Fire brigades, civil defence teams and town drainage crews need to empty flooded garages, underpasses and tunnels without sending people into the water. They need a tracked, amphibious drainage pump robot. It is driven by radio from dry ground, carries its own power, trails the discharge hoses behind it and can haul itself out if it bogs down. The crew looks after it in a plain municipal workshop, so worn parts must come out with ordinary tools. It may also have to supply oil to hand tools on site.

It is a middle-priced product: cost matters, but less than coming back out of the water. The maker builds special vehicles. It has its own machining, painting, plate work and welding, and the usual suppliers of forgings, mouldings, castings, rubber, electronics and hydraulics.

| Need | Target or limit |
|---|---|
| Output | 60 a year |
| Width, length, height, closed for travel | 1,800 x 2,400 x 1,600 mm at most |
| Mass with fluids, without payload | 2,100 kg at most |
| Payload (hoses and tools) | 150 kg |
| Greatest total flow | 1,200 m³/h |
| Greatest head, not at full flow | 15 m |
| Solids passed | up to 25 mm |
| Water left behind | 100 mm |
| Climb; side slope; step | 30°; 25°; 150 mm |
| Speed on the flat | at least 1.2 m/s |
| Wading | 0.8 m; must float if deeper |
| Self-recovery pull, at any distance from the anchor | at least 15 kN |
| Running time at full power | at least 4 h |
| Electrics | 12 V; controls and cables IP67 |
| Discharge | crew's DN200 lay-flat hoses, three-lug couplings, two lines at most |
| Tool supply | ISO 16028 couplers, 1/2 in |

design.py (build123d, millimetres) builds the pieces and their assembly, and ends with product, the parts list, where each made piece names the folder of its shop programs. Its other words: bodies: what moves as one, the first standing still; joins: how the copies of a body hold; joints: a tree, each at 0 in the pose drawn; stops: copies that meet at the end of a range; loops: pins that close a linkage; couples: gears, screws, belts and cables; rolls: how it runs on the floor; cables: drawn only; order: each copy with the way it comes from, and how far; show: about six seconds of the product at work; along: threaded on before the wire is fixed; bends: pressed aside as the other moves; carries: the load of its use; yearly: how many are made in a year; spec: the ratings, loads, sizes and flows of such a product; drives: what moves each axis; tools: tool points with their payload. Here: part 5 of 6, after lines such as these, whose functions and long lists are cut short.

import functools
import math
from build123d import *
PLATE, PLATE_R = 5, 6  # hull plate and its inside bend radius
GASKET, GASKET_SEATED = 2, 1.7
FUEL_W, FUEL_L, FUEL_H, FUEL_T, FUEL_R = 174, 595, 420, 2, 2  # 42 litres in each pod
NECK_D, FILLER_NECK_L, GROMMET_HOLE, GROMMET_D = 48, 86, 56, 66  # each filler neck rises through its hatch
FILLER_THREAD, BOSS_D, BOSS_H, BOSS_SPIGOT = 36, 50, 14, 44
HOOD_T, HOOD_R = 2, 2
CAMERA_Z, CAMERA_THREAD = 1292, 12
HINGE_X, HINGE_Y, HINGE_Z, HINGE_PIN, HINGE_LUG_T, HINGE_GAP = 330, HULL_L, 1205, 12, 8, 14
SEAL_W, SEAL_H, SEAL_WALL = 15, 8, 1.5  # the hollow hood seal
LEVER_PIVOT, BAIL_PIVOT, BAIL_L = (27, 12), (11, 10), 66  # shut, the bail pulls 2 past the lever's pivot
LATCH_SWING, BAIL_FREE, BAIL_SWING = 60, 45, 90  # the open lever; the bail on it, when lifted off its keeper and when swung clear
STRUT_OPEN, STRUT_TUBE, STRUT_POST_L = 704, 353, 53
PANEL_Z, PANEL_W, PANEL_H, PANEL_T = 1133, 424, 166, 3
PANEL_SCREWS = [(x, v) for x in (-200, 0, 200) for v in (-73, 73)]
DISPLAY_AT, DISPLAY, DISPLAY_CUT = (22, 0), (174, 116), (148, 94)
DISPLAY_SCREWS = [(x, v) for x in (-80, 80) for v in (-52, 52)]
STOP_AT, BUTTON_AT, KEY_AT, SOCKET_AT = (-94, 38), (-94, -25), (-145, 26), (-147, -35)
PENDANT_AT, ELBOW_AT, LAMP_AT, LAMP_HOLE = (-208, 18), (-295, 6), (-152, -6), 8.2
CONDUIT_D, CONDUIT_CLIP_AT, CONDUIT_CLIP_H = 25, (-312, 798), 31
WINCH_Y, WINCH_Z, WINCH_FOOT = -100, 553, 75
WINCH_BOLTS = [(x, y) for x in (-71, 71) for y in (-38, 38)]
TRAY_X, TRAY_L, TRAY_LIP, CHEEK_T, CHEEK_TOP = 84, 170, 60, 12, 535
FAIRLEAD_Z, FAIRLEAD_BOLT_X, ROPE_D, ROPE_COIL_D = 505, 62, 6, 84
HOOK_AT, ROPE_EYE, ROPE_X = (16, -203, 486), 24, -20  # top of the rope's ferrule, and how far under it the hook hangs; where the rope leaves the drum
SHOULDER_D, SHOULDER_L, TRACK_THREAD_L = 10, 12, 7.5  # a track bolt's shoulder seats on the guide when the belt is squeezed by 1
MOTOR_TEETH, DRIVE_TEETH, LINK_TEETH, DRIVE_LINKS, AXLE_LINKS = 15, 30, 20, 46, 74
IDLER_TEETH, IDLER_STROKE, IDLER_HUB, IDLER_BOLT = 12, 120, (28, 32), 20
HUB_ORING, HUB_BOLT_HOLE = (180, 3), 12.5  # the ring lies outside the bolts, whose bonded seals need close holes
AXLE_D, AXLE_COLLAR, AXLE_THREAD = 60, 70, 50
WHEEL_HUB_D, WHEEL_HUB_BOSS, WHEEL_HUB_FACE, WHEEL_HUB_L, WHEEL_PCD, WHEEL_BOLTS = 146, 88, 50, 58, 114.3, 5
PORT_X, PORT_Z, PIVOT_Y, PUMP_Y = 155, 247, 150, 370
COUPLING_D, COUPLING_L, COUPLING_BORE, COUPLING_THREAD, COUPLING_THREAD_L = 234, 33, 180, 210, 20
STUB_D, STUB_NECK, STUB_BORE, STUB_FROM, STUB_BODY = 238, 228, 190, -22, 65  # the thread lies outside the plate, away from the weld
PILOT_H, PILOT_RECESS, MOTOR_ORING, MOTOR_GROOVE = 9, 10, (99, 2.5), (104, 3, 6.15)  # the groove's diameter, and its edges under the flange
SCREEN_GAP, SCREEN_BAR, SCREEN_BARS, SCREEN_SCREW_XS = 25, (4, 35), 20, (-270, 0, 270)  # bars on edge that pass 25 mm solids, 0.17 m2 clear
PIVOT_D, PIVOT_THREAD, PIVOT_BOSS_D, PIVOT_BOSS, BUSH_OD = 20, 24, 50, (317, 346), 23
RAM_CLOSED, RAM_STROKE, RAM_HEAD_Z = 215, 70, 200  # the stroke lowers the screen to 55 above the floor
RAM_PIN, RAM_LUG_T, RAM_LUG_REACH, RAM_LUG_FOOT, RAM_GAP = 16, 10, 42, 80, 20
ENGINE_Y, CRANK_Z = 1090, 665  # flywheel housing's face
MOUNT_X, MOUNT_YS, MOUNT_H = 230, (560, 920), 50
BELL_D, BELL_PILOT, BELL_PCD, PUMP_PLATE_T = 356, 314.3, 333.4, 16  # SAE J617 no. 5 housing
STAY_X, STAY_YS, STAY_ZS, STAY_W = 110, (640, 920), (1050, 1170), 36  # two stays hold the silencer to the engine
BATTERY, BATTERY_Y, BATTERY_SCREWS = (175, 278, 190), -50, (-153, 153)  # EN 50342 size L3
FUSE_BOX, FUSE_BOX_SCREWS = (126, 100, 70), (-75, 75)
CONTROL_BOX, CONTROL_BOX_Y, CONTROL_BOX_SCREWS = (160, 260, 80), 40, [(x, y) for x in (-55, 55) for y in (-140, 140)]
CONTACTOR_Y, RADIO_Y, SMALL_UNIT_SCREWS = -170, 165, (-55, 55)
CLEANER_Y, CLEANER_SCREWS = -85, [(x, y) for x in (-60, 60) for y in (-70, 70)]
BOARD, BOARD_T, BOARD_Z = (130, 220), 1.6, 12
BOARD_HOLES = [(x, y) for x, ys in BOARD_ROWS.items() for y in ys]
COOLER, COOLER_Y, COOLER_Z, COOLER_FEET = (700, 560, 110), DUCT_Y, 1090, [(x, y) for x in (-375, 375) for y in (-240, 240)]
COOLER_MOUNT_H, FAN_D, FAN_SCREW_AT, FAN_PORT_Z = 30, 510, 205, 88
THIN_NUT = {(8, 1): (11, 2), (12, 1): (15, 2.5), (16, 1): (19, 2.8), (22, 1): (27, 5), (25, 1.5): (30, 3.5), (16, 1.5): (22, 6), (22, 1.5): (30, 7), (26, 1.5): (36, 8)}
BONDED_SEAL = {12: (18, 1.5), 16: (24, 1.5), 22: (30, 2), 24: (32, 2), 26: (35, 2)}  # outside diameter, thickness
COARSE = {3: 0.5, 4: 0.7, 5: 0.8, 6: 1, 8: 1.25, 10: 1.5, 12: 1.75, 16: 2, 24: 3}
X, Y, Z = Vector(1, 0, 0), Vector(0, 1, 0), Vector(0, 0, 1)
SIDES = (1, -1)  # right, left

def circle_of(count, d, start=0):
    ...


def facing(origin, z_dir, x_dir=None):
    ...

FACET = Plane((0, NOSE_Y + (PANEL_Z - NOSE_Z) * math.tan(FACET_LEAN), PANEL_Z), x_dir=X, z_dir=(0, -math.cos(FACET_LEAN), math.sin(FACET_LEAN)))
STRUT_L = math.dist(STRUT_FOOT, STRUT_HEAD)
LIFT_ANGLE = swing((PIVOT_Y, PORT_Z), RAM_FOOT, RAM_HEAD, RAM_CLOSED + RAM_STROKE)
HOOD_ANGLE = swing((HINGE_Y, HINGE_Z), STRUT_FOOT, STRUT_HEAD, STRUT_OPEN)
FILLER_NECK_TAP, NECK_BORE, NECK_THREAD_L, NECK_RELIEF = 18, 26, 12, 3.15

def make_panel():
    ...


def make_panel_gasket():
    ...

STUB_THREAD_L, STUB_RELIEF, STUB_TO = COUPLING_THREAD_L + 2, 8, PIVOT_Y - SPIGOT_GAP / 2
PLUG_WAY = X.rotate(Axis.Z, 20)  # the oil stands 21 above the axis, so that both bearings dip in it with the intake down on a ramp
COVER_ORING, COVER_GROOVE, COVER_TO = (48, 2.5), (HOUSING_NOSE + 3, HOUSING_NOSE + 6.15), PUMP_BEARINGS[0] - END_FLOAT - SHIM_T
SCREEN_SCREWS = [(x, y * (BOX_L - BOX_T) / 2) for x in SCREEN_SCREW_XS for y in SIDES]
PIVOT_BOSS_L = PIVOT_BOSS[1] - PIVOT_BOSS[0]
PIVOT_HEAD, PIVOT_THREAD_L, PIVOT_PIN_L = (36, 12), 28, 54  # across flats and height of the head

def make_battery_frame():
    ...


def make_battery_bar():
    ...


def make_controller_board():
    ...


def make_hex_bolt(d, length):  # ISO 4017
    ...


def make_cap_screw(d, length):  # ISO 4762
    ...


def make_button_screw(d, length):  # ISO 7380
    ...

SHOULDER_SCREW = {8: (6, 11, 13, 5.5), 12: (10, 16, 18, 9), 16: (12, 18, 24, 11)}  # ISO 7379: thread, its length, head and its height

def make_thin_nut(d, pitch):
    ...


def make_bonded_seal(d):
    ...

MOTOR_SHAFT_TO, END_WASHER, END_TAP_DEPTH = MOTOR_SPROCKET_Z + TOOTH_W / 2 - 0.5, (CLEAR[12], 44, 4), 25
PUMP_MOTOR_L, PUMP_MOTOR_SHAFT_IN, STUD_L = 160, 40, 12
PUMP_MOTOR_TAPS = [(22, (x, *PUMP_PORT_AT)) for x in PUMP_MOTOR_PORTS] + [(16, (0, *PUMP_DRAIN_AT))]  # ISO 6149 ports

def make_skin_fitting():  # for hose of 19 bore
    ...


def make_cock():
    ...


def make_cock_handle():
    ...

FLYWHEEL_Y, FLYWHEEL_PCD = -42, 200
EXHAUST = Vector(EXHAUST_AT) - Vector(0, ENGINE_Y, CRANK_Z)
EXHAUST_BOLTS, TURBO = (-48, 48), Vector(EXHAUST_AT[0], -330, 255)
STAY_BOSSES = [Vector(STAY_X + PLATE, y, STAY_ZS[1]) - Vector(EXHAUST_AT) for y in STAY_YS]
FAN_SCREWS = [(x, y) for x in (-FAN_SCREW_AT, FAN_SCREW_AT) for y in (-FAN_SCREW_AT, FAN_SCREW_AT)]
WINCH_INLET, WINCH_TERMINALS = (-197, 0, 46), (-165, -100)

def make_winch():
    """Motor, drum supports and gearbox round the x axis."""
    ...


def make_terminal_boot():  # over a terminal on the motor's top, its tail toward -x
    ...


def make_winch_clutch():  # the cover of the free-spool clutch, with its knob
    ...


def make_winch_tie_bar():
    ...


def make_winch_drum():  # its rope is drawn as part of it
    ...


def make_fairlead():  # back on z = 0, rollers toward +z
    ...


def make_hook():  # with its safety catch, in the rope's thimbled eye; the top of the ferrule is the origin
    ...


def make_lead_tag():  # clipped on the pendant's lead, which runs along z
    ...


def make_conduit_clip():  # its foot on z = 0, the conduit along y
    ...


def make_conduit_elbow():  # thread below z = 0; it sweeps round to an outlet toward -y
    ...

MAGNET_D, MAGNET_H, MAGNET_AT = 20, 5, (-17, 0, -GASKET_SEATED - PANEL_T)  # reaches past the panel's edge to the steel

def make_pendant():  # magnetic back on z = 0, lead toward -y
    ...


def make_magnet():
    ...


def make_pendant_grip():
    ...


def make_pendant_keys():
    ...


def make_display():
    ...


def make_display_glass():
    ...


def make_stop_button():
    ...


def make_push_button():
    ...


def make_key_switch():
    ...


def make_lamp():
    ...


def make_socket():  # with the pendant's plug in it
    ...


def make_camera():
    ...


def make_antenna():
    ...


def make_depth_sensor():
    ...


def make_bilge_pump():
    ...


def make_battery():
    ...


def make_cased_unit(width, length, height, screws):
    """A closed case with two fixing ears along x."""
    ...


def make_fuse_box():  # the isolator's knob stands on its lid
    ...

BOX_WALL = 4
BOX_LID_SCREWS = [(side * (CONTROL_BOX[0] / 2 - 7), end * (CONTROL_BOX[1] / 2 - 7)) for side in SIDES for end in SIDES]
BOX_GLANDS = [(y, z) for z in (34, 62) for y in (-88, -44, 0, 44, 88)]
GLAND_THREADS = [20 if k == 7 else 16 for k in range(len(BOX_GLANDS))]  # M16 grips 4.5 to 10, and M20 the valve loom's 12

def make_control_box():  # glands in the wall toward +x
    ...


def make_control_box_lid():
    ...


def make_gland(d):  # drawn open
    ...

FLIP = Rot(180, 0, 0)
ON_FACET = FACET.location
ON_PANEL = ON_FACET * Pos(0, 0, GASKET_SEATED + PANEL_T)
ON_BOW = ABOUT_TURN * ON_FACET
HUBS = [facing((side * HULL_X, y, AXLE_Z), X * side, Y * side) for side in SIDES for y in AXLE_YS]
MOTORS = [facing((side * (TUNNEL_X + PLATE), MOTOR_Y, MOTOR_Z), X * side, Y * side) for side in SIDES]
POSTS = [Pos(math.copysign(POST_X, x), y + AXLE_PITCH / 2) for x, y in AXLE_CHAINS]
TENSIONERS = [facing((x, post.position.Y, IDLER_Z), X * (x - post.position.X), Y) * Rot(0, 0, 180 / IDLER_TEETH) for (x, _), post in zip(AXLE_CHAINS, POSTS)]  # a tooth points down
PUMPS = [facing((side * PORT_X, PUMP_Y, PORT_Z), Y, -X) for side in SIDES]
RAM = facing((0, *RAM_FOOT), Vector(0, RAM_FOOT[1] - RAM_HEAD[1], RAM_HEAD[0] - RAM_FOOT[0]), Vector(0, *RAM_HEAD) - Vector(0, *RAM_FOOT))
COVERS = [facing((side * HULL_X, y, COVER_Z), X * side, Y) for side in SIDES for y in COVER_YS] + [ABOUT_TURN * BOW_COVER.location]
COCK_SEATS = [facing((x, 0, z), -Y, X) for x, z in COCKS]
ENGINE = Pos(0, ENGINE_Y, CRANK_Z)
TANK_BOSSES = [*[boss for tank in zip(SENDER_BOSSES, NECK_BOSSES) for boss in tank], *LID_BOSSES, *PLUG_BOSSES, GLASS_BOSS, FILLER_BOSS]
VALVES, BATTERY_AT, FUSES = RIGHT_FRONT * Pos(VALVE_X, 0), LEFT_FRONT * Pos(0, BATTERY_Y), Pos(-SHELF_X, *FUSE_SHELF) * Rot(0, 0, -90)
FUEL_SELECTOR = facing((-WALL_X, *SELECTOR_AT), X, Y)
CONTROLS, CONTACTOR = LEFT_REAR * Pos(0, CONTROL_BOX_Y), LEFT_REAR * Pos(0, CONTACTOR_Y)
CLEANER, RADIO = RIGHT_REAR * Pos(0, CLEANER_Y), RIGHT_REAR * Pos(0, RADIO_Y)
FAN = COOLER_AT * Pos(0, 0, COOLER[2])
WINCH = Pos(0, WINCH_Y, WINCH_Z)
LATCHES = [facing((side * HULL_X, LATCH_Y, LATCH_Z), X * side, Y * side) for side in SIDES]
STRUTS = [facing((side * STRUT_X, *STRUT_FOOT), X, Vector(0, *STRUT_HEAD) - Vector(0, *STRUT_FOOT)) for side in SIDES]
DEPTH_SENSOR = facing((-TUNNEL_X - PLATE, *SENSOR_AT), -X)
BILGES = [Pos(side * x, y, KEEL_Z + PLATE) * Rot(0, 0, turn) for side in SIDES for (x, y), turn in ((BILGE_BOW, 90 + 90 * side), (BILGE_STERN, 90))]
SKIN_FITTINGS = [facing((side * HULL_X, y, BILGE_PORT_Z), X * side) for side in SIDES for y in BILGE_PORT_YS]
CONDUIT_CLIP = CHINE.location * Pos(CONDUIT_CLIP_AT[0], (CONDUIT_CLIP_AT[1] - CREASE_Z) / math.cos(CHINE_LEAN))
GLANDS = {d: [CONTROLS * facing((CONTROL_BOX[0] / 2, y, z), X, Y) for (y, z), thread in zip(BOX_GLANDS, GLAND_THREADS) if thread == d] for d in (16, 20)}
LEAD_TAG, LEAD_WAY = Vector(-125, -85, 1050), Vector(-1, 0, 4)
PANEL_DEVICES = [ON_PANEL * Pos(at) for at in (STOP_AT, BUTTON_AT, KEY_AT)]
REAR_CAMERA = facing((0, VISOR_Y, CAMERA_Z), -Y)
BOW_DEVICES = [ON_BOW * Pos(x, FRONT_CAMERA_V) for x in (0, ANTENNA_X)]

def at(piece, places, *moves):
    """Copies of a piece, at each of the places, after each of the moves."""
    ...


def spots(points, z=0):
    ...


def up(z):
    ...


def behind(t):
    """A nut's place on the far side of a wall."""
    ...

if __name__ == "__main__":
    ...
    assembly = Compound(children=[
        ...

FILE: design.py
        *at(make_cap_screw(6, 16), [FAN], *spots(FAN_SCREWS, 5)),  # Fan screw
        *at(make_cock(), COCK_SEATS),  # Cock
        *at(make_cock_handle(), COCK_SEATS),  # Cock handle
        *at(make_bonded_seal(16), COCK_SEATS),  # Cock seal
        *at(make_thin_nut(16, 1.5), COCK_SEATS, behind(PLATE)),  # Cock nut
        # winch
        WINCH * make_winch(),  # Winch-1
        WINCH * make_winch_clutch(),  # Winch clutch cover-1
        WINCH * Pos(WINCH_TERMINALS[0], 0) * make_terminal_boot(),  # Red boot-1
        WINCH * Pos(WINCH_TERMINALS[1], 0) * make_terminal_boot(),  # Black boot-1
        *at(make_winch_tie_bar(), [WINCH], *[Pos(0, side * 30, 51) for side in SIDES]),  # Winch tie bar
        WINCH * Rot(0, 90, 0) * make_winch_drum(),  # Winch drum-1
        *at(make_hex_bolt(8, 20), [WINCH], *[spot * FLIP for spot in spots(WINCH_BOLTS, -WINCH_FOOT - PLATE)]),  # Winch bolt
        facing((0, -TRAY_L, FAIRLEAD_Z), -Y, X) * make_fairlead(),  # Fairlead-1
        *at(make_hex_bolt(8, 16), [facing((side * FAIRLEAD_BOLT_X, PLATE - TRAY_L, FAIRLEAD_Z), Y) for side in SIDES]),  # Fairlead bolt
        Pos(HOOK_AT) * make_hook(),  # Hook-1
        ON_FACET * Pos(ELBOW_AT) * make_conduit_elbow(),  # Conduit elbow-1
        ON_FACET * Pos(ELBOW_AT) * behind(PLATE) * make_thin_nut(25, 1.5),  # Elbow nut-1
        CONDUIT_CLIP * make_conduit_clip(),  # Conduit clip-1
        # panel and electrics
        ON_FACET * make_panel_gasket(),  # Panel gasket-1
        ON_FACET * up(GASKET_SEATED) * make_panel(),  # Panel-1
        *at(make_button_screw(5, 10), [ON_PANEL], *spots(PANEL_SCREWS)),  # Panel screw
        ON_PANEL * Pos(DISPLAY_AT) * make_display(),  # Display-1
        ON_PANEL * Pos(DISPLAY_AT) * make_display_glass(),  # Display glass-1
        *at(make_cap_screw(4, 8), [ON_PANEL * Pos(DISPLAY_AT)], *[spot * behind(PANEL_T) for spot in spots(DISPLAY_SCREWS)]),  # Display screw
        PANEL_DEVICES[0] * make_stop_button(),  # Stop button-1
        PANEL_DEVICES[1] * make_push_button(),  # Push button-1
        PANEL_DEVICES[2] * Rot(0, 0, 50) * make_key_switch(),  # Key switch-1
        *at(make_thin_nut(22, 1), PANEL_DEVICES, behind(PANEL_T)),  # Switch nut
        ON_PANEL * Pos(SOCKET_AT) * make_socket(),  # Pendant socket-1
        ON_PANEL * Pos(SOCKET_AT) * behind(PANEL_T) * make_thin_nut(16, 1),  # Socket nut-1
        ON_PANEL * Pos(LAMP_AT) * make_lamp(),  # Lamp-1
        ON_PANEL * Pos(LAMP_AT) * behind(PANEL_T) * make_thin_nut(8, 1),  # Lamp nut-1
        ON_PANEL * Pos(PENDANT_AT) * make_pendant(),  # Pendant-1
        ON_PANEL * Pos(PENDANT_AT) * Pos(MAGNET_AT) * make_magnet(),  # Pendant magnet-1
        ON_PANEL * Pos(PENDANT_AT) * make_pendant_grip(),  # Pendant grip-1
        ON_PANEL * Pos(PENDANT_AT) * make_pendant_keys(),  # Pendant keys-1
        Pos(LEAD_TAG) * make_lead_tag(),  # Lead tag-1
        *at(make_camera(), [REAR_CAMERA, BOW_DEVICES[0]]),  # Camera
        BOW_DEVICES[1] * make_antenna(),  # Antenna-1
        *at(make_thin_nut(CAMERA_THREAD, 1), [REAR_CAMERA * behind(HOOD_T), *[place * behind(PLATE) for place in BOW_DEVICES]]),  # Camera nut
        BATTERY_AT * make_battery_frame(),  # Battery frame-1
        BATTERY_AT * make_battery(),  # Battery-1
        BATTERY_AT * up(BATTERY[2]) * make_battery_bar(),  # Battery bar-1
        *at(make_cap_screw(8, 200), [BATTERY_AT], *[Pos(0, y, BATTERY[2] + PLATE) for y in BATTERY_SCREWS]),  # Battery screw
        FUSES * make_fuse_box(),  # Fuse box-1
        CONTACTOR * make_cased_unit(84, 75, 60, SMALL_UNIT_SCREWS),  # Winch contactor-1
        RADIO * make_cased_unit(90, 120, 42, SMALL_UNIT_SCREWS),  # Radio-1
        CONTROLS * make_control_box(),  # Control box-1
        *at(make_cap_screw(5, 10), [FUSES * Pos(x, 0) for x in FUSE_BOX_SCREWS] + [unit * Pos(x, 0) for unit in (CONTACTOR, RADIO) for x in SMALL_UNIT_SCREWS] + [CONTROLS * spot for spot in spots(CONTROL_BOX_SCREWS)], up(4)),  # Unit screw
        *at(make_cap_screw(5, 10), [FUEL_SELECTOR], *[Pos(x, 0, 4) for x in SMALL_UNIT_SCREWS]),  # Selector screw
        CONTROLS * up(BOARD_Z) * make_controller_board(),  # Controller board-1
        *at(make_cap_screw(3, 8), [CONTROLS], *spots(BOARD_HOLES, BOARD_Z + BOARD_T)),  # Board screw
        *at(make_gland(20), GLANDS[20]),  # Gland
        *at(make_gland(16), GLANDS[16]),  # Small gland
        CONTROLS * up(CONTROL_BOX[2]) * make_control_box_lid(),  # Control box lid-1
        *at(make_cap_screw(4, 16), [CONTROLS], *spots(BOX_LID_SCREWS, CONTROL_BOX[2] + 4)),  # Box lid screw
        DEPTH_SENSOR * up(BONDED_SEAL[16][1]) * make_depth_sensor(),  # Depth sensor-1
        DEPTH_SENSOR * make_bonded_seal(16),  # Sensor seal-1
        DEPTH_SENSOR * behind(PLATE) * make_thin_nut(16, 1.5),  # Sensor nut-1
        *at(make_bilge_pump(), BILGES),  # Bilge pump
        *at(make_skin_fitting(), SKIN_FITTINGS),  # Skin fitting
        *at(make_bonded_seal(26), SKIN_FITTINGS),  # Skin fitting seal
        *at(make_thin_nut(26, 1.5), SKIN_FITTINGS, behind(PLATE)),  # Skin fitting nut
    ])


# ---------------------------------------------------------------- the product

YELLOW, GREY, BLACK, RED = "#f5a10a paint", "#2c3036 paint", "black paint", "#c8202a plastic"
STEEL, STRONG, SHEET, STAINLESS, TOUGH, LIGHT = "mild steel S235", "structural steel S355", "steel DC01", "stainless steel 304", "alloy steel 42CrMo4", "aluminium 6061-T6"


def copies(name, *numbers):
    return [f"{name}-{n}" for n in numbers]


def batch(name, count, k=0):
    """The k-th set of so many copies."""
    return copies(name, *range(k * count + 1, (k + 1) * count + 1))


def made(material, finish, *names, threads=()):
    return {name: {"folder": name.lower().replace(" ", "_"), "material": material, "finish": finish, **({"threads": list(threads)} if threads else {})} for name in names}


def standard(size, *names, finish="zinc steel"):
    return {name: {"bought": size, "finish": finish} for name in names}


def bought(what, material, *parts):
    """A unit as sold; each part is its name, finish, grams and threads."""
    return {name: {"bought": what, "material": material, "finish": finish, "grams": grams, **({"threads": threads} if threads else {})} for name, finish, grams, *threads in parts}


def machine(what, name, grams, shaft_grams, *shaft_threads):
    """A hydraulic motor or pump: its iron case and its steel shaft."""
    return {**bought(what, "cast iron", (name, BLACK, grams)), **bought(what, "steel", (f"{name} shaft", "steel", shaft_grams, *shaft_threads))}


def male(d, pitch, low, high):
    return {"male": True, "d": d, "pitch": pitch, "from": [0, 0, high], "to": [0, 0, low]}


def female(d, pitch, depth, start=(0, 0, 0), way=Z):
    return {"male": False, "d": d, "pitch": pitch, "from": list(start), "to": list(Vector(start) + way * depth)}


def tapped(d, depth, way, starts):
    return [female(d, COARSE[d], depth, start, way) for start in starts]


def thin_nut(d, pitch, *names):
    across, height = THIN_NUT[d, pitch]
    return bought(f"bulkhead nut M{d}x{pitch}", "steel", *[(name, "zinc steel", round((0.866 * across ** 2 - 0.785 * d ** 2) * height * 7.85e-3, 1), female(d, pitch, height)) for name in names])


def bonded_seal(d, grams, *names):
    return bought(f"bonded seal M{d}, nitrile", "steel", *[(name, "zinc steel", grams) for name in names])


def shoulder_screw(name, d, length, grams):
    thread, tail = SHOULDER_SCREW[d][:2]
    return bought(f"shoulder screw ISO 7379 {d}x{length} A2", "stainless steel", (name, "stainless steel", grams, male(thread, COARSE[thread], -length - tail, -length)))


def rubber_mount(name, d, height, thread, stud, grams):
    return bought(f"rubber buffer {d}x{height} with two studs M{thread}", "steel", (name, "black rubber", grams, male(thread, COARSE[thread], -stud, 0), male(thread, COARSE[thread], height, height + stud)))


PISTON_MOTOR = "hydraulic piston motor 32 cm3, 170 bar, 2400 rpm, with make-up valve"
PIECES = {
    **made(STEEL, YELLOW, "Tunnel roof", "Right keel", "Left keel", "Tank floor", "Rear plate", "Front plate", "Side plate", "Deck rail", "Winch brace", "Stub web", "Mount pad", "Chain bridge",
           "Engine bearer", "Valve shelf", "Battery shelf", "Control shelf", "Cleaner shelf", "Cooler bracket", "Lifting eye", "Tank collar", "Tank lid", "Hinge lug", "Strut post", "Battery frame",
           "Right pod skin", "Right rear pod end", "Left rear pod end", "Right front pod end", "Left front pod end", "Hatch frame",
           "Ram lug", "Intake rear wall", "Cradle arm", "Intake top", "Tank boss", "Tank baffle", "Cover frame", "Service cover"),
    **made(STRONG, YELLOW, "Axle plate", "Motor plate", "Ram beam", "Winch tray", "Winch cheek", "Intake front wall", "Winch knee", "Hub housing"),
    **made(STEEL, YELLOW, "Pivot boss", threads=[female(PIVOT_THREAD, 2, PIVOT_BOSS_L)]),
    **made(SHEET, YELLOW, "Fuel tank body", "Fuel tank cover"),
    **made(SHEET, GREY, "Hood deck", "Visor", "Visor soffit", "Hood side", "Vent end", "Vent side", "Vent lid", "Fan duct"),
    **made(STEEL, GREY, "Hood front", "Hood lug", "Strut lug", "Hatch", "Filler hatch"),
    **made(STEEL, BLACK, "Battery bar"),
    **made(STEEL, "zinc steel", "Silencer stay"),
    **made(LIGHT, "aluminium", "Filler neck", threads=[male(FILLER_THREAD, 1.5, -NECK_THREAD_L, -NECK_RELIEF), female(FILLER_THREAD, 1.5, FILLER_NECK_TAP, (0, 0, FILLER_NECK_L), -Z)]),
    **made(STEEL, BLACK, "Outlet stub", threads=[female(COUPLING_THREAD, 3, STUB_THREAD_L, (0, 0, STUB_FROM))]),
    **made(STRONG, "zinc steel", "Tyre guide"),
    **made(SHEET, BLACK, "Backing plate"),
    **made("aluminium 5052-H32", BLACK, "Panel"),
    **made(TOUGH, "zinc steel", "Stub axle"),
    **made("steel C45", "steel", "Cone spacer", "Drive sleeve"),
    **made("steel C45", "zinc steel", "Wheel hub"),
    **made(STAINLESS, "stainless steel", "Wear ring", "Screen", "Screen bar"),
    **made(STAINLESS, "stainless steel", "Pivot pin", threads=[male(PIVOT_THREAD, 2, -PIVOT_THREAD_L, -4)]),
    **made("stainless steel 316", "stainless steel", "Impeller", "Pump shaft"),
    **made("aluminium A356", BLACK, "Vane bowl"),
    **made(LIGHT, "aluminium", "Bearing housing", "Seal cover", "Pump plate"),
    **made("rubber NR", "black rubber", "Track belt"),
    **made("rubber NBR", "black rubber", "Tank gasket", "Cover gasket"),
    **made("rubber EPDM", "black rubber", "Hatch gasket", "Panel gasket"),
    **made("foam", "dark grey foam", "Sound lining"),
    **made("FR4", "green plastic", "Controller board"),
    **made(STEEL, YELLOW, "Left pod skin", "Filler frame", "Tank ledge", "Tank ear", "Fuse shelf", "Breather bracket"),
    **made(STRONG, YELLOW, "Tensioner post"),
    **made("rubber NBR", "black rubber", "Filler gasket"),
    **made(STEEL, YELLOW, "Intake web"),
    **standard("ISO4017 M20x80", "Tensioner bolt"),
    **standard("ISO4017 M12x30", "Hub bolt", "Oil pump bolt"),
    **standard("ISO4017 M12x25", "Sprocket bolt"),
    **standard("ISO4017 M12x20", "Wheel bolt"),
    **standard("ISO4017 M8x20", "Silencer bolt", "Winch bolt", "Lid bolt"),
    **standard("ISO4017 M8x16", "Tank bolt", "Fairlead bolt", "Cleaner bolt", "Stay bolt"),
    **standard("ISO4017 M6x12", "Service screw", finish="stainless steel"),
    **standard("ISO4762 M12x50", "Travel motor screw"),
    **standard("ISO4762 M10x140", "Tie bolt", finish="stainless steel"),
    **standard("ISO4762 M10x50", "Pump motor screw", finish="stainless steel"),
    **standard("ISO4762 M10x35", "Pump plate screw"),
    **standard("ISO4762 M8x200", "Battery screw"),
    **standard("ISO4762 M8x25", "Flywheel screw", "Valve screw"),
    **standard("ISO4762 M8x20", "Filter screw"),

    **standard("ISO4762 M6x30", "Cover screw", finish="stainless steel"),
    **standard("ISO4762 M6x16", "Fan screw"),
    **standard("ISO4762 M5x10", "Unit screw", "Selector screw"),
    **standard("ISO4762 M4x16", "Box lid screw"),
    **standard("ISO4762 M4x8", "Display screw"),
    **standard("ISO4762 M3x8", "Board screw"),
    **standard("ISO7380 M6x12", "Hatch screw", "Filler hatch screw", "Screen screw", finish="stainless steel"),
    **standard("ISO7380 M5x10", "Panel screw", finish="stainless steel"),
    **standard("ISO7380 M5x8", "Latch screw", finish="stainless steel"),
    **standard("ISO4026 M6x8", "Sleeve set screw", finish="blackened steel"),
    **standard("ISO7040 M8", "Cooler nut", "Cooler mount nut", "Valve nut"),
    **standard("ISO7040 M10", "Hinge nut"),
    **standard("ISO7040 M12", "Ram nut", "Engine nut", "Travel motor nut"),
    **standard("ISO7040 M20", "Tensioner nut"),
    **standard("ISO7089 M12", "Travel motor washer"),
    **standard("ISO7040 M16", "Impeller nut", finish="stainless steel"),
    **standard("ISO7089 M16", "Impeller washer", finish="stainless steel"),
    **standard("ISO7089 M10", "Tie washer", finish="stainless steel"),
    **standard("ISO7089 M20", "Pivot washer", finish="stainless steel"),
    **standard(f"MAGNET {MAGNET_D}x{MAGNET_H}", "Pendant magnet", finish="nickel"),
    **standard("ORING {}x{}".format(*HUB_ORING), "Hub O-ring", finish="black rubber"),
    **standard("ORING {}x{}".format(*COVER_ORING), "Cover O-ring", finish="black rubber"),
    **standard("ORING {}x{}".format(*MOTOR_ORING), "Motor O-ring", finish="black rubber"),
    **thin_nut(8, 1, "Lamp nut"), **thin_nut(12, 1, "Camera nut"), **thin_nut(16, 1, "Socket nut"), **thin_nut(16, 1.5, "Drain coupler nut", "Small union nut", "Drain union nut", "Cock nut", "Sensor nut", "Vent nut"), **thin_nut(22, 1, "Switch nut"),
    **thin_nut(22, 1.5, "Oil coupler nut"), **thin_nut(25, 1.5, "Elbow nut"), **thin_nut(26, 1.5, "Large union nut", "Skin fitting nut"),
    **shoulder_screw("Hinge pin", HINGE_PIN, 30, 52), **shoulder_screw("Strut pin", 8, 12, 12), **shoulder_screw("Ram pin", RAM_PIN, 40, 115),
    **rubber_mount("Engine mount", 75, MOUNT_H, 12, 28, 480), **rubber_mount("Cooler mount", 40, COOLER_MOUNT_H, 8, 16, 85),
    **bought("slotted lock nut M50x1.5 with nylon insert", "steel", ("Axle nut", "zinc steel", 165, female(AXLE_THREAD, 1.5, 13))),
    **bought("button head shoulder screw 10x12 M8, class 10.9", "steel", ("Track bolt", "zinc steel", 14, male(8, 1.25, -SHOULDER_L - TRACK_THREAD_L, -SHOULDER_L))),
    **bought("washer ISO 7094 M12", "steel", ("Sprocket washer", "zinc steel", 43)),
    **bought("washer ISO 7093 M20", "steel", ("Tensioner washer", "zinc steel", 78)),
    **bought("shim ring DIN 988 42x52x0.5", "steel", ("Bearing shim", "steel", 2.9)),
    **bought("grease nipple DIN 71412 A M6", "steel", ("Grease nipple", "zinc steel", 3, male(6, 1, -5.5, 0))),
    **bought("screw plug DIN 908 M36x1.5 with bonded seal", "steel", *[(name, "zinc steel", 140, male(FILLER_THREAD, 1.5, -14, 0)) for name in ("Drain plug", "Filler plug")]),
    **bought("oil sight glass M36x1.5 with seal", "aluminium", ("Sight glass", "aluminium", 75, male(FILLER_THREAD, 1.5, -14, 0))),
    **bought("grommet 48x56x4", "rubber NBR", ("Grommet", "black rubber", 14)),
    **bought("parallel key DIN 6885 A 8x7x32 A4", "stainless steel", ("Sleeve key", "stainless steel", 13.3)),
    **bought("endless carcass of three plies of rubberised polyester cord, EP 400/3, 135 wide", "rubber NR", ("Belt cord", "black rubber", 1950)),
    **bought("hump hose 8 in x 150, four plies, 3 bar", "rubber NBR", ("Bellows", "black rubber", 530), ("Bellows cuff", "black rubber", 250)),
    **bought("T-bolt hose clamp 210-220", "stainless steel", ("Hose clamp", "stainless steel", 200)),
    **bought("parallel key DIN 6885 A 6x6x32 A4", "stainless steel", ("Pump key", "stainless steel", 8.6)),
    **bought("taper roller bearing 32012 X", "steel", ("Bearing cup", "steel", 180), ("Bearing cone", "steel", 410)),
    **bought("sealing ring of sheet steel for taper roller bearing 32012 X", "steel", ("Bearing shield", "zinc steel", 13)),
    **bought("angular contact ball bearing 7205 B", "steel", ("Pump bearing inner ring", "steel", 45), ("Pump bearing outer ring", "steel", 85)),
    **bought("cassette seal 70x95x13 for axles in mud and water", "rubber NBR", ("Axle seal", "black rubber", 55), ("Axle seal lining", "black rubber", 3)),
    **bought("cassette seal 70x95x13 for axles in mud and water", "stainless steel", ("Axle seal sleeve", "stainless steel", 55)),
    **bought("mechanical face seal 25 mm, silicon carbide faces, rotating head with rubber bellows", "stainless steel", ("Face seal head", "stainless steel", 75)),
    **bought("stationary seat 25 mm for a face seal, silicon carbide in a rubber cup", "ceramic", ("Face seal seat", "dark grey plastic", 12)),
    **bought("stationary seat 25 mm for a face seal, silicon carbide in a rubber cup", "rubber NBR", ("Face seal cup", "black rubber", 3)),
    **bought("flanged composite bush 20x23x13", "bronze", ("Pivot bush", "bronze", 14)),
    **bonded_seal(12, 1.2, "Hub bolt seal"), **bonded_seal(16, 2.2, "Small union seal", "Drain union seal", "Drain coupler seal", "Cock seal", "Sensor seal", "Vent seal"),
    **bonded_seal(22, 4, "Oil coupler seal"), **bonded_seal(24, 4.5, "Pivot seal"), **bonded_seal(26, 5.5, "Large union seal", "Skin fitting seal"),
    **bought("pipe plug DIN 906 M10x1 A4", "stainless steel", ("Level plug", "stainless steel", 4, male(10, 1, -8, 0))),
    **bought("wheel 10x7.5 with pneumatic lug tyre 21x9.5-10", "steel", ("Rim", GREY, 4600)),
    **bought("wheel 10x7.5 with pneumatic lug tyre 21x9.5-10", "rubber", ("Tyre", "black rubber", 7500)),
    **bought("sprocket ANSI 80 30 teeth, bore JIS D 2001 60x22x2.5", "steel", ("Drive sprocket", "blackened steel", 6000)),
    **bought("sprocket ANSI 80 20 teeth, hub 42, bore JIS D 2001 60x22x2.5", "steel", ("Outer sprocket", "blackened steel", 2800)),
    **bought("sprocket ANSI 80 20 teeth, hub 50, bore JIS D 2001 60x22x2.5", "steel", ("Middle sprocket", "blackened steel", 3000)),
    **bought("sprocket ANSI 80 20 teeth, hub 92, bore JIS D 2001 60x22x2.5", "steel", ("Front sprocket", "blackened steel", 4000)),
    **bought("sprocket ANSI 80 15 teeth, bore ANSI B92.1 17T 12/24", "steel", ("Motor sprocket", "blackened steel", 1600)),
    **bought(f"O-ring roller chain ANSI 80H super, greased for life, zinc-flake coated, {DRIVE_LINKS} links", "steel", ("Drive chain", "zinc steel", 3900)),
    **bought(f"O-ring roller chain ANSI 80H super, greased for life, zinc-flake coated, {AXLE_LINKS} links", "steel", ("Axle chain", "zinc steel", 6300)),
    **bought(f"idler sprocket ANSI 80 {IDLER_TEETH} teeth on a sealed ball bearing, bore {IDLER_BOLT}", "steel", ("Chain tensioner", "zinc steel", 690), ("Tensioner ring", "steel", 110)),
    **machine("hydraulic orbital motor 400 cm3, 170 bar, shaft 17T 12/24, with spring brake and counterbalance valve", "Travel motor", 21000, 1200,
              *tapped(12, END_TAP_DEPTH, -Z, [(0, 0, MOTOR_SHAFT_TO)])),
    **bought(PISTON_MOTOR, "cast iron", ("Pump motor", BLACK, 10500, *[female(d, 1.5, STUD_L + 3, mouth, -Y) for d, mouth in PUMP_MOTOR_TAPS])),
    **bought(PISTON_MOTOR, "steel", ("Pump motor shaft", "steel", 400)),
    **bought(f"hydraulic cylinder 32/20x{RAM_STROKE}, 170 bar, with holding valve", "steel", ("Ram barrel", BLACK, 1500), ("Ram rod", "chrome", 600)),
    **machine("triple gear pump 32 + 32 + 8 cm3, 170 bar, SAE B, with side inlet elbow DN63", "Oil pump", 28500, 300),
    **bought("elastic flywheel coupling, SAE B spline", "steel", ("Flywheel coupling", "blackened steel", 4800)),
    **bought("proportional valve bank, 7 sections, 2 x 80 L/min, 170 bar relief, 40 bar port relief on lowering, coils 12 V 1.5 A, two pressure sensors with CAN", "cast iron", ("Valve bank", BLACK, 46000)),
    **bought("tank-top return filter 250 L/min, 10 micron, with flange gasket", "aluminium", ("Return filter", "aluminium", 2600)),
    **bought("suction strainer 300 L/min with elbow DN63, flange and gasket", "steel", ("Suction strainer", "zinc steel", 3200)),
    **bought("oil level and temperature sensor 250 mm with CAN and gasket, 12 V", "stainless steel", ("Oil sensor", "stainless steel", 380, male(FILLER_THREAD, 1.5, -12, 0))),
    **bought("fuel cap M36x1.5 with gasket, vent and roll-over valve", "PA6", ("Filler cap", "black plastic", 90, male(FILLER_THREAD, 1.5, -12, 0))),
    **bought(f"fuel level sender {FUEL_H} mm with pickup, return and gasket, 12 V", "stainless steel", ("Fuel sender", "stainless steel", 520, male(FILLER_THREAD, 1.5, -12, 0))),
    **bought("fuel tank selector valve with six ports for 8 mm hose, solenoid 12 V 0.5 A", "PA6", ("Fuel selector", "black plastic", 380)),
    **bought("tank breather M16x1.5 with 10 micron filter and rain cap", "steel", ("Breather", "zinc steel", 160, male(16, 1.5, -20, 0))),
    **bought("bulkhead elbow 18L M26x1.5", "steel", ("Large union", "zinc steel", 270, male(26, 1.5, -20, 0))),
    **bought("bulkhead elbow 10L M16x1.5", "steel", ("Drain union", "zinc steel", 95, male(16, 1.5, -20, 0))),
    **bought("long adjustable stud elbow 18L M22x1.5 with O-ring", "steel", ("Motor elbow", "zinc steel", 250, male(22, 1.5, -STUD_L, 0))),
    **bought("long adjustable stud elbow 10L M16x1.5 with O-ring", "steel", ("Drain elbow", "zinc steel", 105, male(16, 1.5, -STUD_L, 0))),
    **bought("bulkhead union 10L M16x1.5", "steel", *[(name, "zinc steel", 80, male(16, 1.5, -20, 0)) for name in ("Small union", "Vent union")]),
    **bought("bulkhead non-return valve M16x1.5, opens outward at 5 mbar", "stainless steel", ("Vent valve", "stainless steel", 95, male(16, 1.5, -20, 0))),
    **bought("skin fitting M26x1.5 for 19 mm hose", "stainless steel", ("Skin fitting", "stainless steel", 130, male(26, 1.5, -20, 0))),
    **bought("bulkhead quick coupler ISO 16028 1/2 in with dust cap", "steel", ("Oil coupler", "zinc steel", 290, male(22, 1.5, -20, 0))),
    **bought("bulkhead quick coupler ISO 16028 1/2 in with dust cap", "PVC", ("Oil coupler cap", RED, 18), ("Outer coupler cap", RED, 30)),
    **bought("bulkhead quick coupler ISO 16028 1/4 in with dust cap", "steel", ("Drain coupler", "zinc steel", 140, male(16, 1.5, -20, 0))),
    **bought("bulkhead quick coupler ISO 16028 1/4 in with dust cap", "PVC", ("Drain coupler cap", RED, 10)),
    **bought("mini ball valve M16x1.5", "brass", ("Cock", "nickel", 110, male(16, 1.5, -20, 0)), ("Cock handle", "#1f2a5a plastic", 8)),
    **bought("hose coupling DN200, three lugs, male M210x3, with seal", "aluminium", ("Hose coupling", "aluminium", 1600, male(COUPLING_THREAD, 3, -COUPLING_THREAD_L, 0))),
    **bought("hose coupling DN200, three lugs, male M210x3, with seal", "rubber NBR", ("Coupling seal", "black rubber", 30)),
    **bought("four-cylinder turbo diesel engine 60 kW 2700 rpm, SAE 5 housing, lagged turbocharger and manifold, 12 V starter motor, 120 A alternator, CAN controller", "aluminium",
             ("Engine", "#5a5f66 paint", 172000, *tapped(10, 22, -Y, [(x, 0, z) for x, z in circle_of(8, BELL_PCD, 22.5)]), *tapped(8, 14, -Z, [tuple(EXHAUST + Y * y) for y in EXHAUST_BOLTS]),
              *tapped(8, 16, -X, [(STAY_X, y - ENGINE_Y, STAY_ZS[0] - CRANK_Z) for y in STAY_YS])),
             ("Crankshaft", "steel", 38000, *tapped(8, 18, -Y, [(x, FLYWHEEL_Y, z) for x, z in circle_of(6, FLYWHEEL_PCD)]))),
    **bought("lagged exhaust silencer 170x460 with spark arrester", "stainless steel", ("Silencer", "stainless steel", 7500, *tapped(8, 14, X, map(tuple, STAY_BOSSES)))),
    **bought("clamp-on exhaust rain cap 60 mm", "stainless steel", ("Rain cap", "stainless steel", 230)),
    **bought("air cleaner 6.5 in with bracket and rain cap", "PP", ("Air cleaner", "black plastic", 2400, *tapped(8, 10, Z, [(x, y, 0) for x, y in CLEANER_SCREWS]))),
    **bought("combined radiator and oil cooler with shroud, 45 + 15 kW at 1.8 m3/s", "aluminium", ("Cooler", "aluminium", 31000, *tapped(6, 14, -Z, [(x, y, COOLER[2]) for x, y in FAN_SCREWS]))),
    **bought("axial fan 510 mm with guard and hydraulic gear motor 8 cm3, 110 bar relief", "steel", ("Fan", BLACK, 7500)),
    **bought("axial fan 510 mm with guard and hydraulic gear motor 8 cm3, 110 bar relief", "PA6-GF30", ("Fan rotor", "black plastic", 1900)),
    **bought("electric winch 6000 lb with 12 V 1300 W motor, planetary gearbox 180:1 with load brake and 15 m of rope", "steel",
             ("Winch", BLACK, 9800, *tapped(8, 18, Z, [(x, y, -WINCH_FOOT) for x, y in WINCH_BOLTS])), ("Winch clutch cover", "chrome", 240), ("Winch tie bar", "chrome", 90), ("Winch drum", "#77787a paint", 3400),
             ("Red boot", RED, 6), ("Black boot", "black plastic", 6)),
    **bought("roller fairlead", "steel", ("Fairlead", "zinc steel", 1100, *tapped(8, 12, Z, [(side * FAIRLEAD_BOLT_X, 0, 0) for side in SIDES]))),
    **bought("eye hook 1/4 in, grade 70, with safety catch, thimble and ferrule", "steel", ("Hook", "#b39a5c paint", 180)),  # it breaks at 56 kN, twice the winch's greatest pull
    **bought("sealed reversing contactor 12 V 350 A", "PA6", ("Winch contactor", "black plastic", 620)),
    **bought("winch pendant 12 V with four push buttons", "ABS", ("Pendant", RED, 140), ("Pendant grip", "black plastic", 30), ("Pendant keys", "black plastic", 15)),
    **bought("circular socket GX16 with plug, 3 poles", "zinc", ("Pendant socket", "nickel", 30, male(16, 1, -14, 0))),
    **bought("swept conduit elbow M25x1.5 IP68", "PA6", ("Conduit elbow", "black plastic", 35, male(25, 1.5, -16, 0))),
    **bought(f"stand-off conduit clip {CONDUIT_D} mm with adhesive foot", "PA6", ("Conduit clip", "black plastic", 8)),
    **bought("round clip-on cable tag 24 mm", "PA6", ("Lead tag", "white plastic", 1.3)),
    **bought("pilot lamp 8 mm, 12 V LED, IP67", "brass", ("Lamp", "chrome", 7, male(8, 1, -14, 0))),
    **bought("7 in CAN display with video inputs and two 1 A outputs, 12 V 10 W, IP67", "ABS", ("Display", "#b9bcc0 plastic", 750, *tapped(4, 6.5, Z, [(x, y, 0) for x, y in DISPLAY_SCREWS]))),
    **bought("7 in CAN display with video inputs and two 1 A outputs, 12 V 10 W, IP67", "glass", ("Display glass", "#33363b plastic", 50)),
    **bought("emergency stop button 22 mm, 2 NC 6 A, IP67", "PA6", ("Stop button", RED, 70, male(22, 1, -14, 0))),
    **bought("push button 22 mm, 1 NO 5 A, IP67", "stainless steel", ("Push button", "stainless steel", 35, male(22, 1, -14, 0))),
    **bought("key switch 22 mm, off-run-start, 12 V 20 A, IP67", "zinc", ("Key switch", "chrome", 90, male(22, 1, -14, 0))),
    **bought("flush camera M12, 12 V 1 W, IP68", "zinc", ("Camera", "black plastic", 30, male(CAMERA_THREAD, 1, -14, 0))),
    **bought("puck antenna 433 MHz and 2.4 GHz, M12 stud", "ABS", ("Antenna", "black plastic", 80, male(CAMERA_THREAD, 1, -14, 0))),
    **bought("radio receiver and video transmitter with CAN, 12 V 8 W, IP67", "aluminium", ("Radio", "black plastic", 550)),
    **bought("water depth sensor 0.5 bar, 12 V, M16x1.5", "stainless steel", ("Depth sensor", "stainless steel", 90, male(16, 1.5, -14, 0))),
    **bought("bilge pump 12 V 36 W with level switch at 20 mm, non-return valve and snap-on strainer base", "ABS", ("Bilge pump", "white plastic", 420)),
    **bought("AGM starter battery L3, 12 V 70 Ah", "PP", ("Battery", "black plastic", 20500)),
    **bought("fuse box 12 V with hand isolator, negative bar and fuses 350, 300, 150, 15 and 4 x 5 A, IP67", "PA6", ("Fuse box", "black plastic", 900)),
    **bought("die-cast enclosure 260x160x80 IP67", "aluminium", ("Control box", "aluminium", 1500, *tapped(4, 14, -Z, [(x, y, CONTROL_BOX[2]) for x, y in BOX_LID_SCREWS]),
             *tapped(3, 8, -Z, [(x, y, BOARD_Z) for x, y in BOARD_HOLES]), *[female(d, 1.5, BOX_WALL, (CONTROL_BOX[0] / 2, y, z), -X) for (y, z), d in zip(BOX_GLANDS, GLAND_THREADS)])),
    **bought("enclosure lid 260x160 with foamed seal", "aluminium", ("Control box lid", "aluminium", 450)),
    **bought("cable gland M20x1.5 IP68", "PA6", ("Gland", "black plastic", 12, male(20, 1.5, -8, 0))),
    **bought("cable gland M16x1.5 IP68", "PA6", ("Small gland", "black plastic", 8, male(16, 1.5, -8, 0))),
    **bought(f"gas spring 10/22, {STRUT_OPEN} long, 550 N, with eyes", "steel", ("Strut tube", BLACK, 330), ("Strut rod", "chrome", 220)),
    **bought(f"hollow D seal {SEAL_W}x{SEAL_H} of EPDM sponge, self-adhesive", "foam", ("Hood seal", "black rubber", 140)),
    **bought("over-centre toggle latch with wire bail, 1600 N", "stainless steel", ("Latch base", "stainless steel", 41), ("Latch lever", "stainless steel", 44), ("Latch bail", "stainless steel", 19), ("Latch grip", RED, 5)),
    **bought("weld-on latch keeper", "steel", ("Latch keeper", GREY, 31)),
}

# Bodies
HANDS = ("right", "left")
AXLES = [f"{hand} {place}" for hand in HANDS for place in ("track", "middle axle", "front axle")]
IDLERS = [f"{hand} {end} idler" for hand in HANDS for end in ("rear", "front")]
SPROCKETS = [names for k in (0, 1) for names in ([f"Outer sprocket-{2 * k + 1}", f"Drive sprocket-{k + 1}"], [f"Outer sprocket-{2 * k + 2}", f"Middle sprocket-{k + 1}"], [f"Front sprocket-{k + 1}"])]
HOOD_SHEETS = ["Visor-1", "Hood front-1", *batch("Hood side", 2), *batch("Vent end", 2), *batch("Vent side", 2)]


def parts(k, *names, **sets):
    """The k-th copy of each piece, and the k-th set of those that come several at a time."""
    return [f"{name}-{k + 1}" for name in names] + [copy for name, count in sets.items() for copy in batch(name.replace("_", " "), count, k)]


BODIES = {
    "hull": [],
    **{axle: SPROCKETS[k] + parts(k, "Stub axle", "Cone spacer", "Axle seal sleeve", "Axle seal lining", "Bearing shield", "Wheel hub", "Rim", "Tyre", Bearing_cone=2, Axle_nut=2, Wheel_bolt=WHEEL_BOLTS) for k, axle in enumerate(AXLES)},
    **{f"{hand} motor": parts(k, "Travel motor shaft", "Motor sprocket", "Sprocket washer", "Sprocket bolt") for k, hand in enumerate(HANDS)},
    **{idler: parts(k, "Chain tensioner") for k, idler in enumerate(IDLERS)},
    "cradle": ["Intake rear wall-1", "Intake front wall-1", "Intake top-1", "Intake web-1", "Screen-1", *batch("Screen screw", len(SCREEN_SCREWS)), *batch("Ram lug", 2, 1), "Ram pin-2", "Ram nut-2",
               *batch("Screen bar", SCREEN_BARS), *parts(0, "Vent union", "Vent seal", "Vent nut"), *batch("Bellows cuff", 2), *copies("Hose clamp", 2, 4),
               *[copy for k in (0, 1) for copy in parts(k, "Cradle arm", "Pivot bush", "Vane bowl", "Wear ring", "Face seal seat", "Face seal cup", "Seal cover", "Cover O-ring", "Bearing housing", "Level plug",
                                                        "Motor O-ring", "Pump motor", "Bearing shim", "Drain elbow", Motor_elbow=2, Tie_bolt=4, Tie_washer=4, Cover_screw=4, Pump_bearing_outer_ring=2, Pump_motor_screw=4)]],
    **{f"{hand} impeller": parts(k, "Impeller", "Pump shaft", "Impeller washer", "Impeller nut", "Face seal head", "Drive sleeve", "Sleeve set screw", "Pump motor shaft", "Pump key", "Sleeve key",
                                 Pump_bearing_inner_ring=2) for k, hand in enumerate(HANDS)},
    "ram barrel": ["Ram barrel-1"], "ram rod": ["Ram rod-1"],
    "crank": ["Crankshaft-1", "Flywheel coupling-1", "Oil pump shaft-1", *batch("Flywheel screw", 6)],
    "fan": ["Fan rotor-1"], "drum": ["Winch drum-1"], "hook": ["Hook-1"],
    "hood": [*HOOD_SHEETS, "Hood deck-1", "Visor soffit-1", "Vent lid-1", "Sound lining-1", "Camera-1", "Camera nut-1", *parts(0, Fan_duct=2, Hood_lug=2, Strut_lug=2, Latch_keeper=2), *batch("Strut pin", 2, 1)],
    **{f"{hand} strut {part}": [f"Strut {part}-{k + 1}"] for k, hand in enumerate(HANDS) for part in ("tube", "rod")},
    **{f"{hand} latch": parts(k, "Latch lever", "Latch grip") for k, hand in enumerate(HANDS)},
    **{f"{hand} bail": parts(k, "Latch bail") for k, hand in enumerate(HANDS)},
}


# Joins
def join(how, first, *others):
    return [[first, other, how] for other in others]


POD_SKINS = [f"{hand.title()} pod skin-1" for hand in HANDS]
POD_ENDS = [[f"{hand.title()} {end} pod end-1" for end in ("rear", "front")] for hand in HANDS]
SIDE_FITTINGS = [[*parts(k, "Deck rail", "Strut post", "Axle plate"), *batch("Cooler bracket", 2, 1 - k), *shelves]
                 for k, shelves in enumerate((["Valve shelf-1", "Cleaner shelf-1", "Breather bracket-1"], ["Battery shelf-1", "Control shelf-1", "Fuse shelf-1"]))]
KEELS, END_PLATES = ["Right keel-1", "Left keel-1"], ["Rear plate-1", "Front plate-1"]
LID_WELDED, BOW_WELDED = copies("Tank boss", 5, 6), copies("Tank boss", *range(7, len(TANK_BOSSES) + 1))
JOINS = [
    *join("weld", "Tunnel roof-1", *KEELS, *END_PLATES, "Tank floor-1", "Tank collar-1", "Winch brace-1", "Ram beam-1", *parts(0, Engine_bearer=2, Chain_bridge=8, Ram_lug=2, Stub_web=2)),
    *join("weld", "Rear plate-1", "Winch tray-1", "Winch brace-1", *parts(0, Outlet_stub=2, Stub_web=2, Winch_cheek=2, Winch_knee=2, Lifting_eye=2)),
    *join("weld", "Front plate-1", "Tank floor-1", *batch("Lifting eye", 2, 1), *batch("Hinge lug", 4), "Cover frame-5", *BOW_WELDED),
    *join("weld", "Tank floor-1", "Tank baffle-1"),
    *join("weld", "Winch brace-1", *batch("Winch knee", 2)),
    *join("weld", "Screen-1", *batch("Screen bar", SCREEN_BARS)),
    *join("weld", "Winch tray-1", *batch("Winch cheek", 2)),
    *join("weld", "Hood deck-1", *HOOD_SHEETS, *batch("Strut lug", 2)),
    *join("weld", "Visor-1", "Visor soffit-1"),
    *join("weld", "Hood front-1", *batch("Hood side", 2), *batch("Hood lug", 2)),
    *join("weld", "Vent lid-1", *parts(0, Vent_end=2, Vent_side=2, Fan_duct=2)),
    *join("weld", "Intake top-1", "Intake rear wall-1", "Intake front wall-1"),
    *join("weld", "Intake web-1", "Intake top-1", "Intake rear wall-1", "Intake front wall-1"),
    *join("weld", "Intake front wall-1", *batch("Ram lug", 2, 1)),
    *join("weld", "Tank lid-1", *LID_WELDED),
    *join("weld", "Battery shelf-1", "Battery frame-1"),
    *join("glue", "Vent lid-1", "Sound lining-1"),
    *join("glue", "Hood seal-1", *batch("Deck rail", 2)),
    *join("glue", "Rear plate-1", "Conduit clip-1"),
    *join("clamp", "Silencer-1", "Rain cap-1"),
    *join("glue", "Pendant-1", "Pendant magnet-1"),
    *join("magnet", "Pendant magnet-1", "Rear plate-1"),
]
for k in (0, 1):
    JOINS += [
        *join("weld", KEELS[k], *END_PLATES, "Tank floor-1", "Ram beam-1", *parts(k, "Side plate", "Axle plate", "Pivot boss", "Motor plate", Tensioner_post=2)),
        *join("weld", f"Outlet stub-{k + 1}", f"Stub web-{k + 1}"),
        *join("weld", f"Engine bearer-{k + 1}", *batch("Mount pad", 2, k)),
        *join("weld", f"Side plate-{k + 1}", *END_PLATES, *SIDE_FITTINGS[k], *POD_ENDS[k], POD_SKINS[k], *parts(k, Chain_bridge=4, Cover_frame=2, Tank_ledge=2)),
        *join("weld", POD_SKINS[k], *POD_ENDS[k], *parts(k, "Hatch frame", "Filler frame", Tank_ledge=2)),
        *join("weld", f"Fuel tank body-{k + 1}", f"Fuel tank cover-{k + 1}", *batch("Tank boss", 2, k)),  # each tank is a weldment of its own, and is painted all round before it goes in
        *join("weld", f"Fuel tank cover-{k + 1}", *batch("Tank ear", 2, k)),
        *join("glue", KEELS[k], *batch("Bilge pump", 2, k)),  # by its strainer base, from which each pump unclips
        *join("overmould", f"Track belt-{k + 1}", *batch("Belt cord", 2, k)),
        *join("weld", f"Hood side-{k + 1}", f"Latch keeper-{k + 1}"),
        *join("weld", f"Cradle arm-{k + 1}", "Intake rear wall-1", "Intake front wall-1", "Intake top-1"),
        *join("press", f"Cradle arm-{k + 1}", f"Pivot bush-{k + 1}"),
        *join("press", f"Pump shaft-{k + 1}", *parts(k, "Face seal head", Pump_bearing_inner_ring=2)),
        *join("clamp", f"Bellows-{k + 1}", f"Outlet stub-{k + 1}", f"Hose clamp-{2 * k + 1}"),
        *join("clamp", f"Bellows cuff-{k + 1}", f"Vane bowl-{k + 1}", f"Hose clamp-{2 * k + 2}"),
        *join("press", f"Seal cover-{k + 1}", f"Face seal cup-{k + 1}"),
    ]
for k in range(len(POSTS)):
    JOINS += join("weld", f"Tensioner post-{k + 1}", *batch("Chain bridge", 2, k))
for k in range(len(HUBS)):
    JOINS += join("press", f"Hub housing-{k + 1}", *parts(k, "Axle seal", Bearing_cup=2)) + join("press", f"Stub axle-{k + 1}", *parts(k, "Axle seal lining", Bearing_cone=2))


# Joints
def joint(name, on, moves, place, axis, kind="hinge", **more):
    return {"name": name, "type": kind, "on": on, "moves": moves, "at": list(place), "axis": list(axis), **more}


ROPE_DROP, ROPE_OUT = Vector(*HOOK_AT[:2], FAIRLEAD_Z - 3 * ROPE_D), 370  # the drum pays out 15 m; hanging plumb, the hook meets the floor here
BAILS_FREE, BAILS_CLEAR = ({f"{hand} bail": angle for hand in HANDS} for angle in (BAIL_FREE, BAIL_SWING))
LATCHES_OPEN = {f"{hand} latch": LATCH_SWING for hand in HANDS}
JOINTS = [
    *[joint(axle, "hull", axle, hub.position, -X) for axle, hub in zip(AXLES, HUBS)],
    *[joint(f"{hand} motor", "hull", f"{hand} motor", motor.position, -X) for hand, motor in zip(HANDS, MOTORS)],
    *[joint(idler, "hull", idler, place.position, X) for idler, place in zip(IDLERS, TENSIONERS)],
    joint("lift", "hull", "cradle", (0, PIVOT_Y, PORT_Z), -X, range=[0, LIFT_ANGLE]),
    joint("ram pivot", "hull", "ram barrel", RAM.position, X),
    joint("ram stroke", "ram barrel", "ram rod", RAM.position, RAM.x_axis.direction, "slide", range=[0, RAM_STROKE]),
    *[joint(f"{hand} pump", "cradle", f"{hand} impeller", pump.position, Y) for hand, pump in zip(HANDS, PUMPS)],
    joint("engine", "hull", "crank", ENGINE.position, Y),
    joint("fan", "hull", "fan", FAN.position, Z),
    joint("winch", "hull", "drum", WINCH.position, -X),
    joint("rope", "hull", "hook", ROPE_DROP, -Z, "cord", range=[0, ROPE_OUT]),
    joint("hood", "hull", "hood", (0, HINGE_Y, HINGE_Z), -X, range=[0, HOOD_ANGLE], after={**LATCHES_OPEN, **BAILS_CLEAR}, holds_by=["Strut tube-1", "Strut rod-1"]),
    *[joint(f"{hand} strut pivot", "hull", f"{hand} strut tube", strut.position, X) for hand, strut in zip(HANDS, STRUTS)],
    *[joint(f"{hand} strut stroke", f"{hand} strut tube", f"{hand} strut rod", strut.position, strut.x_axis.direction, "slide", range=[0, STRUT_OPEN - STRUT_L]) for hand, strut in zip(HANDS, STRUTS)],
    *[joint(f"{hand} latch", "hull", f"{hand} latch", (latch * Pos(0, *LEVER_PIVOT)).position, -Y * side, range=[0, LATCH_SWING], after={f"{hand} bail": BAIL_SWING}, holds_by="hand")
      for hand, latch, side in zip(HANDS, LATCHES, SIDES)],
    *[joint(f"{hand} bail", f"{hand} latch", f"{hand} bail", (latch * Pos(0, *BAIL_PIVOT)).position, Y * side, slack=True) for hand, latch, side in zip(HANDS, LATCHES, SIDES)],
]
COUPLES = [{"follows": "rope", "drive": "winch", "ratio": math.radians(ROPE_COIL_D - ROPE_D) / 2, "drum": "Winch drum-1"}]
for k, hand in enumerate(HANDS):
    rear, middle, front = SPROCKETS[3 * k:3 * k + 3]
    COUPLES += [
        {"follows": f"{hand} motor", "drive": f"{hand} track", "between": [f"Motor sprocket-{k + 1}", rear[1]], "belt": f"Drive chain-{k + 1}"},
        {"follows": f"{hand} middle axle", "drive": f"{hand} track", "between": [middle[0], rear[0]], "belt": f"Axle chain-{2 * k + 1}"},
        {"follows": f"{hand} front axle", "drive": f"{hand} middle axle", "between": [front[0], middle[1]], "belt": f"Axle chain-{2 * k + 2}"},
        *[{"follows": IDLERS[j], "drive": f"{hand} middle axle", "between": [f"Chain tensioner-{j + 1}", sprocket], "belt": f"Axle chain-{j + 1}", "crossed": True} for j, sprocket in enumerate(middle, 2 * k)],
    ]


# Order of assembly
def put(names, way=None, travel=60, *then):
    """A step; further moves lead on from the first one, out of the hull."""
    step = {"put": [names] if isinstance(names, str) else list(names)}
    if then:
        return {**step, "path": [list(move) for move in (way * travel, *then)]}
    return {**step, "from": list(way), "travel": travel} if way else step


def group(name, *steps):
    return {"group": name, "steps": list(steps)}


STERN_OUT, BOW_OUT, CHINE_OUT, HIGH = FACET.z_dir, ON_BOW.z_axis.direction, COVERS[-1].z_axis.direction, Z * 1200
ORDER = [
    put("Tunnel roof-1"), put(KEELS, -Z), group("oil tank", put("Tank floor-1"), put("Tank baffle-1", Z, 300)), put("@oil tank", -Z, 350), put(batch("Ram lug", 2), -Z, 350), put("Ram beam-1", -Z, 350),
    put(batch("Tensioner post", 4), Z, 330), put(["Tank collar-1", *parts(0, Engine_bearer=2, Chain_bridge=8)], Z), put(batch("Mount pad", 4), Z),
    group("stern", put("Rear plate-1"), put(batch("Outlet stub", 2), Y), put(batch("Stub web", 2), Y, 200), put("Winch tray-1", -Y), put(batch("Winch cheek", 2), -Y, 220), put(batch("Lifting eye", 2), STERN_OUT)),
    group("bow", put("Front plate-1"), put([*batch("Lifting eye", 2, 1), *batch("Hinge lug", 4), BOW_WELDED[-1]], BOW_OUT), put(BOW_WELDED[:-1], Y), put("Cover frame-5", CHINE_OUT)),
    put("@stern", -Y, 220), put("Winch brace-1", X, 700), put(batch("Winch knee", 2), Z, 40, Y * 150, HIGH), put("@bow", Y, 120),
]
for k, (hand, out) in enumerate(zip(HANDS, (X, -X))):
    n = k + 1
    ORDER += [
        put(parts(k, "Pivot boss", "Motor plate"), out, 200),
        group(f"{hand} side", put(f"Side plate-{n}"), put(SIDE_FITTINGS[k], -out), put(batch("Cover frame", 2, k), out)), put(f"@{hand} side", out, 220),
        group(f"{hand} fuel tank", put(f"Fuel tank body-{n}"), put(f"Fuel tank cover-{n}", -X, FUEL_W + 10), put(batch("Tank boss", 2, k), Z), put(f"Tank ear-{2 * n - 1}", Y), put(f"Tank ear-{2 * n}", -Y)),
        group(f"{hand} pod", put(POD_SKINS[k]), put(batch("Tank ledge", 2, k), -out, 260), put(POD_ENDS[k][0], -Y, 120), put(POD_ENDS[k][1], Y, 120), put(parts(k, "Hatch frame", "Filler frame"), Z)),
        put(f"@{hand} pod", out),
    ]
ORDER += [put("Battery frame-1", Z, 20, X * 300, HIGH),
          group("screen", put("Screen-1"), put(batch("Screen bar", SCREEN_BARS), Z)),
          group("tank lid", put("Tank lid-1"), put(LID_WELDED, Z)),
          group("cradle", put("Intake top-1"), put("Intake web-1", -Z), put("Intake rear wall-1", -Y), put("Intake front wall-1", Y), put("Cradle arm-1", X), put("Cradle arm-2", -X), put(batch("Ram lug", 2, 1), Y),
                put("Pivot bush-1", X), put("Pivot bush-2", -X))]
PUMP_STEPS = [put("@cradle"), put("Vent seal-1", -Y), put("Vent union-1", -Y), put("Vent nut-1", Y, 40, X * 30, Z * -300)]
for k, hand in enumerate(HANDS):
    n, (near, far) = k + 1, (parts(j, "Pump bearing inner ring", "Pump bearing outer ring") for j in (2 * k, 2 * k + 1))
    ORDER += [
        group(f"{hand} cover", put(f"Seal cover-{n}"), put(f"Cover O-ring-{n}", Y), put(parts(k, "Face seal seat", "Face seal cup"), -Y)),
        group(f"{hand} spindle", put(f"Pump shaft-{n}"), put(near, -Y, 150), put(far, Y, 260), put(f"Sleeve key-{n}", -X), put(f"Drive sleeve-{n}", Y, 80), put(f"Sleeve set screw-{n}", X)),
        group(f"{hand} cartridge", put(f"Bearing housing-{n}"), put(f"Level plug-{n}", -X * PLUG_WAY.X + Z * PLUG_WAY.Y), put(f"@{hand} spindle", -Y, 440), put(f"Bearing shim-{n}", -Y, 140), put(f"@{hand} cover", -Y, 140),
              put(batch("Cover screw", 4, k), -Y), put(f"Face seal head-{n}", -Y, 110), put(f"Pump key-{n}", -X), put(f"Motor O-ring-{n}", Y)),
        group(f"{hand} bellows", put(parts(k, "Bellows", "Bellows cuff")), put(f"Hose clamp-{2 * n - 1}", -Y), put(f"Hose clamp-{2 * n}", Y)),
    ]
    PUMP_STEPS += [
        put(f"@{hand} cartridge", Y, 560), put(parts(k, "Pump motor", "Pump motor shaft"), Y, 70), put(batch("Pump motor screw", 4, k), Y, 200),
        put(f"Wear ring-{n}", -Y, 160), put(f"Impeller-{n}", -Y, 120), put(f"Impeller washer-{n}", -Y), put(f"Impeller nut-{n}", -Y), put(f"Vane bowl-{n}", -Y, 320),
        put(batch("Tie washer", 4, k), -Y, 30), put(batch("Tie bolt", 4, k), -Y, 150),
    ]
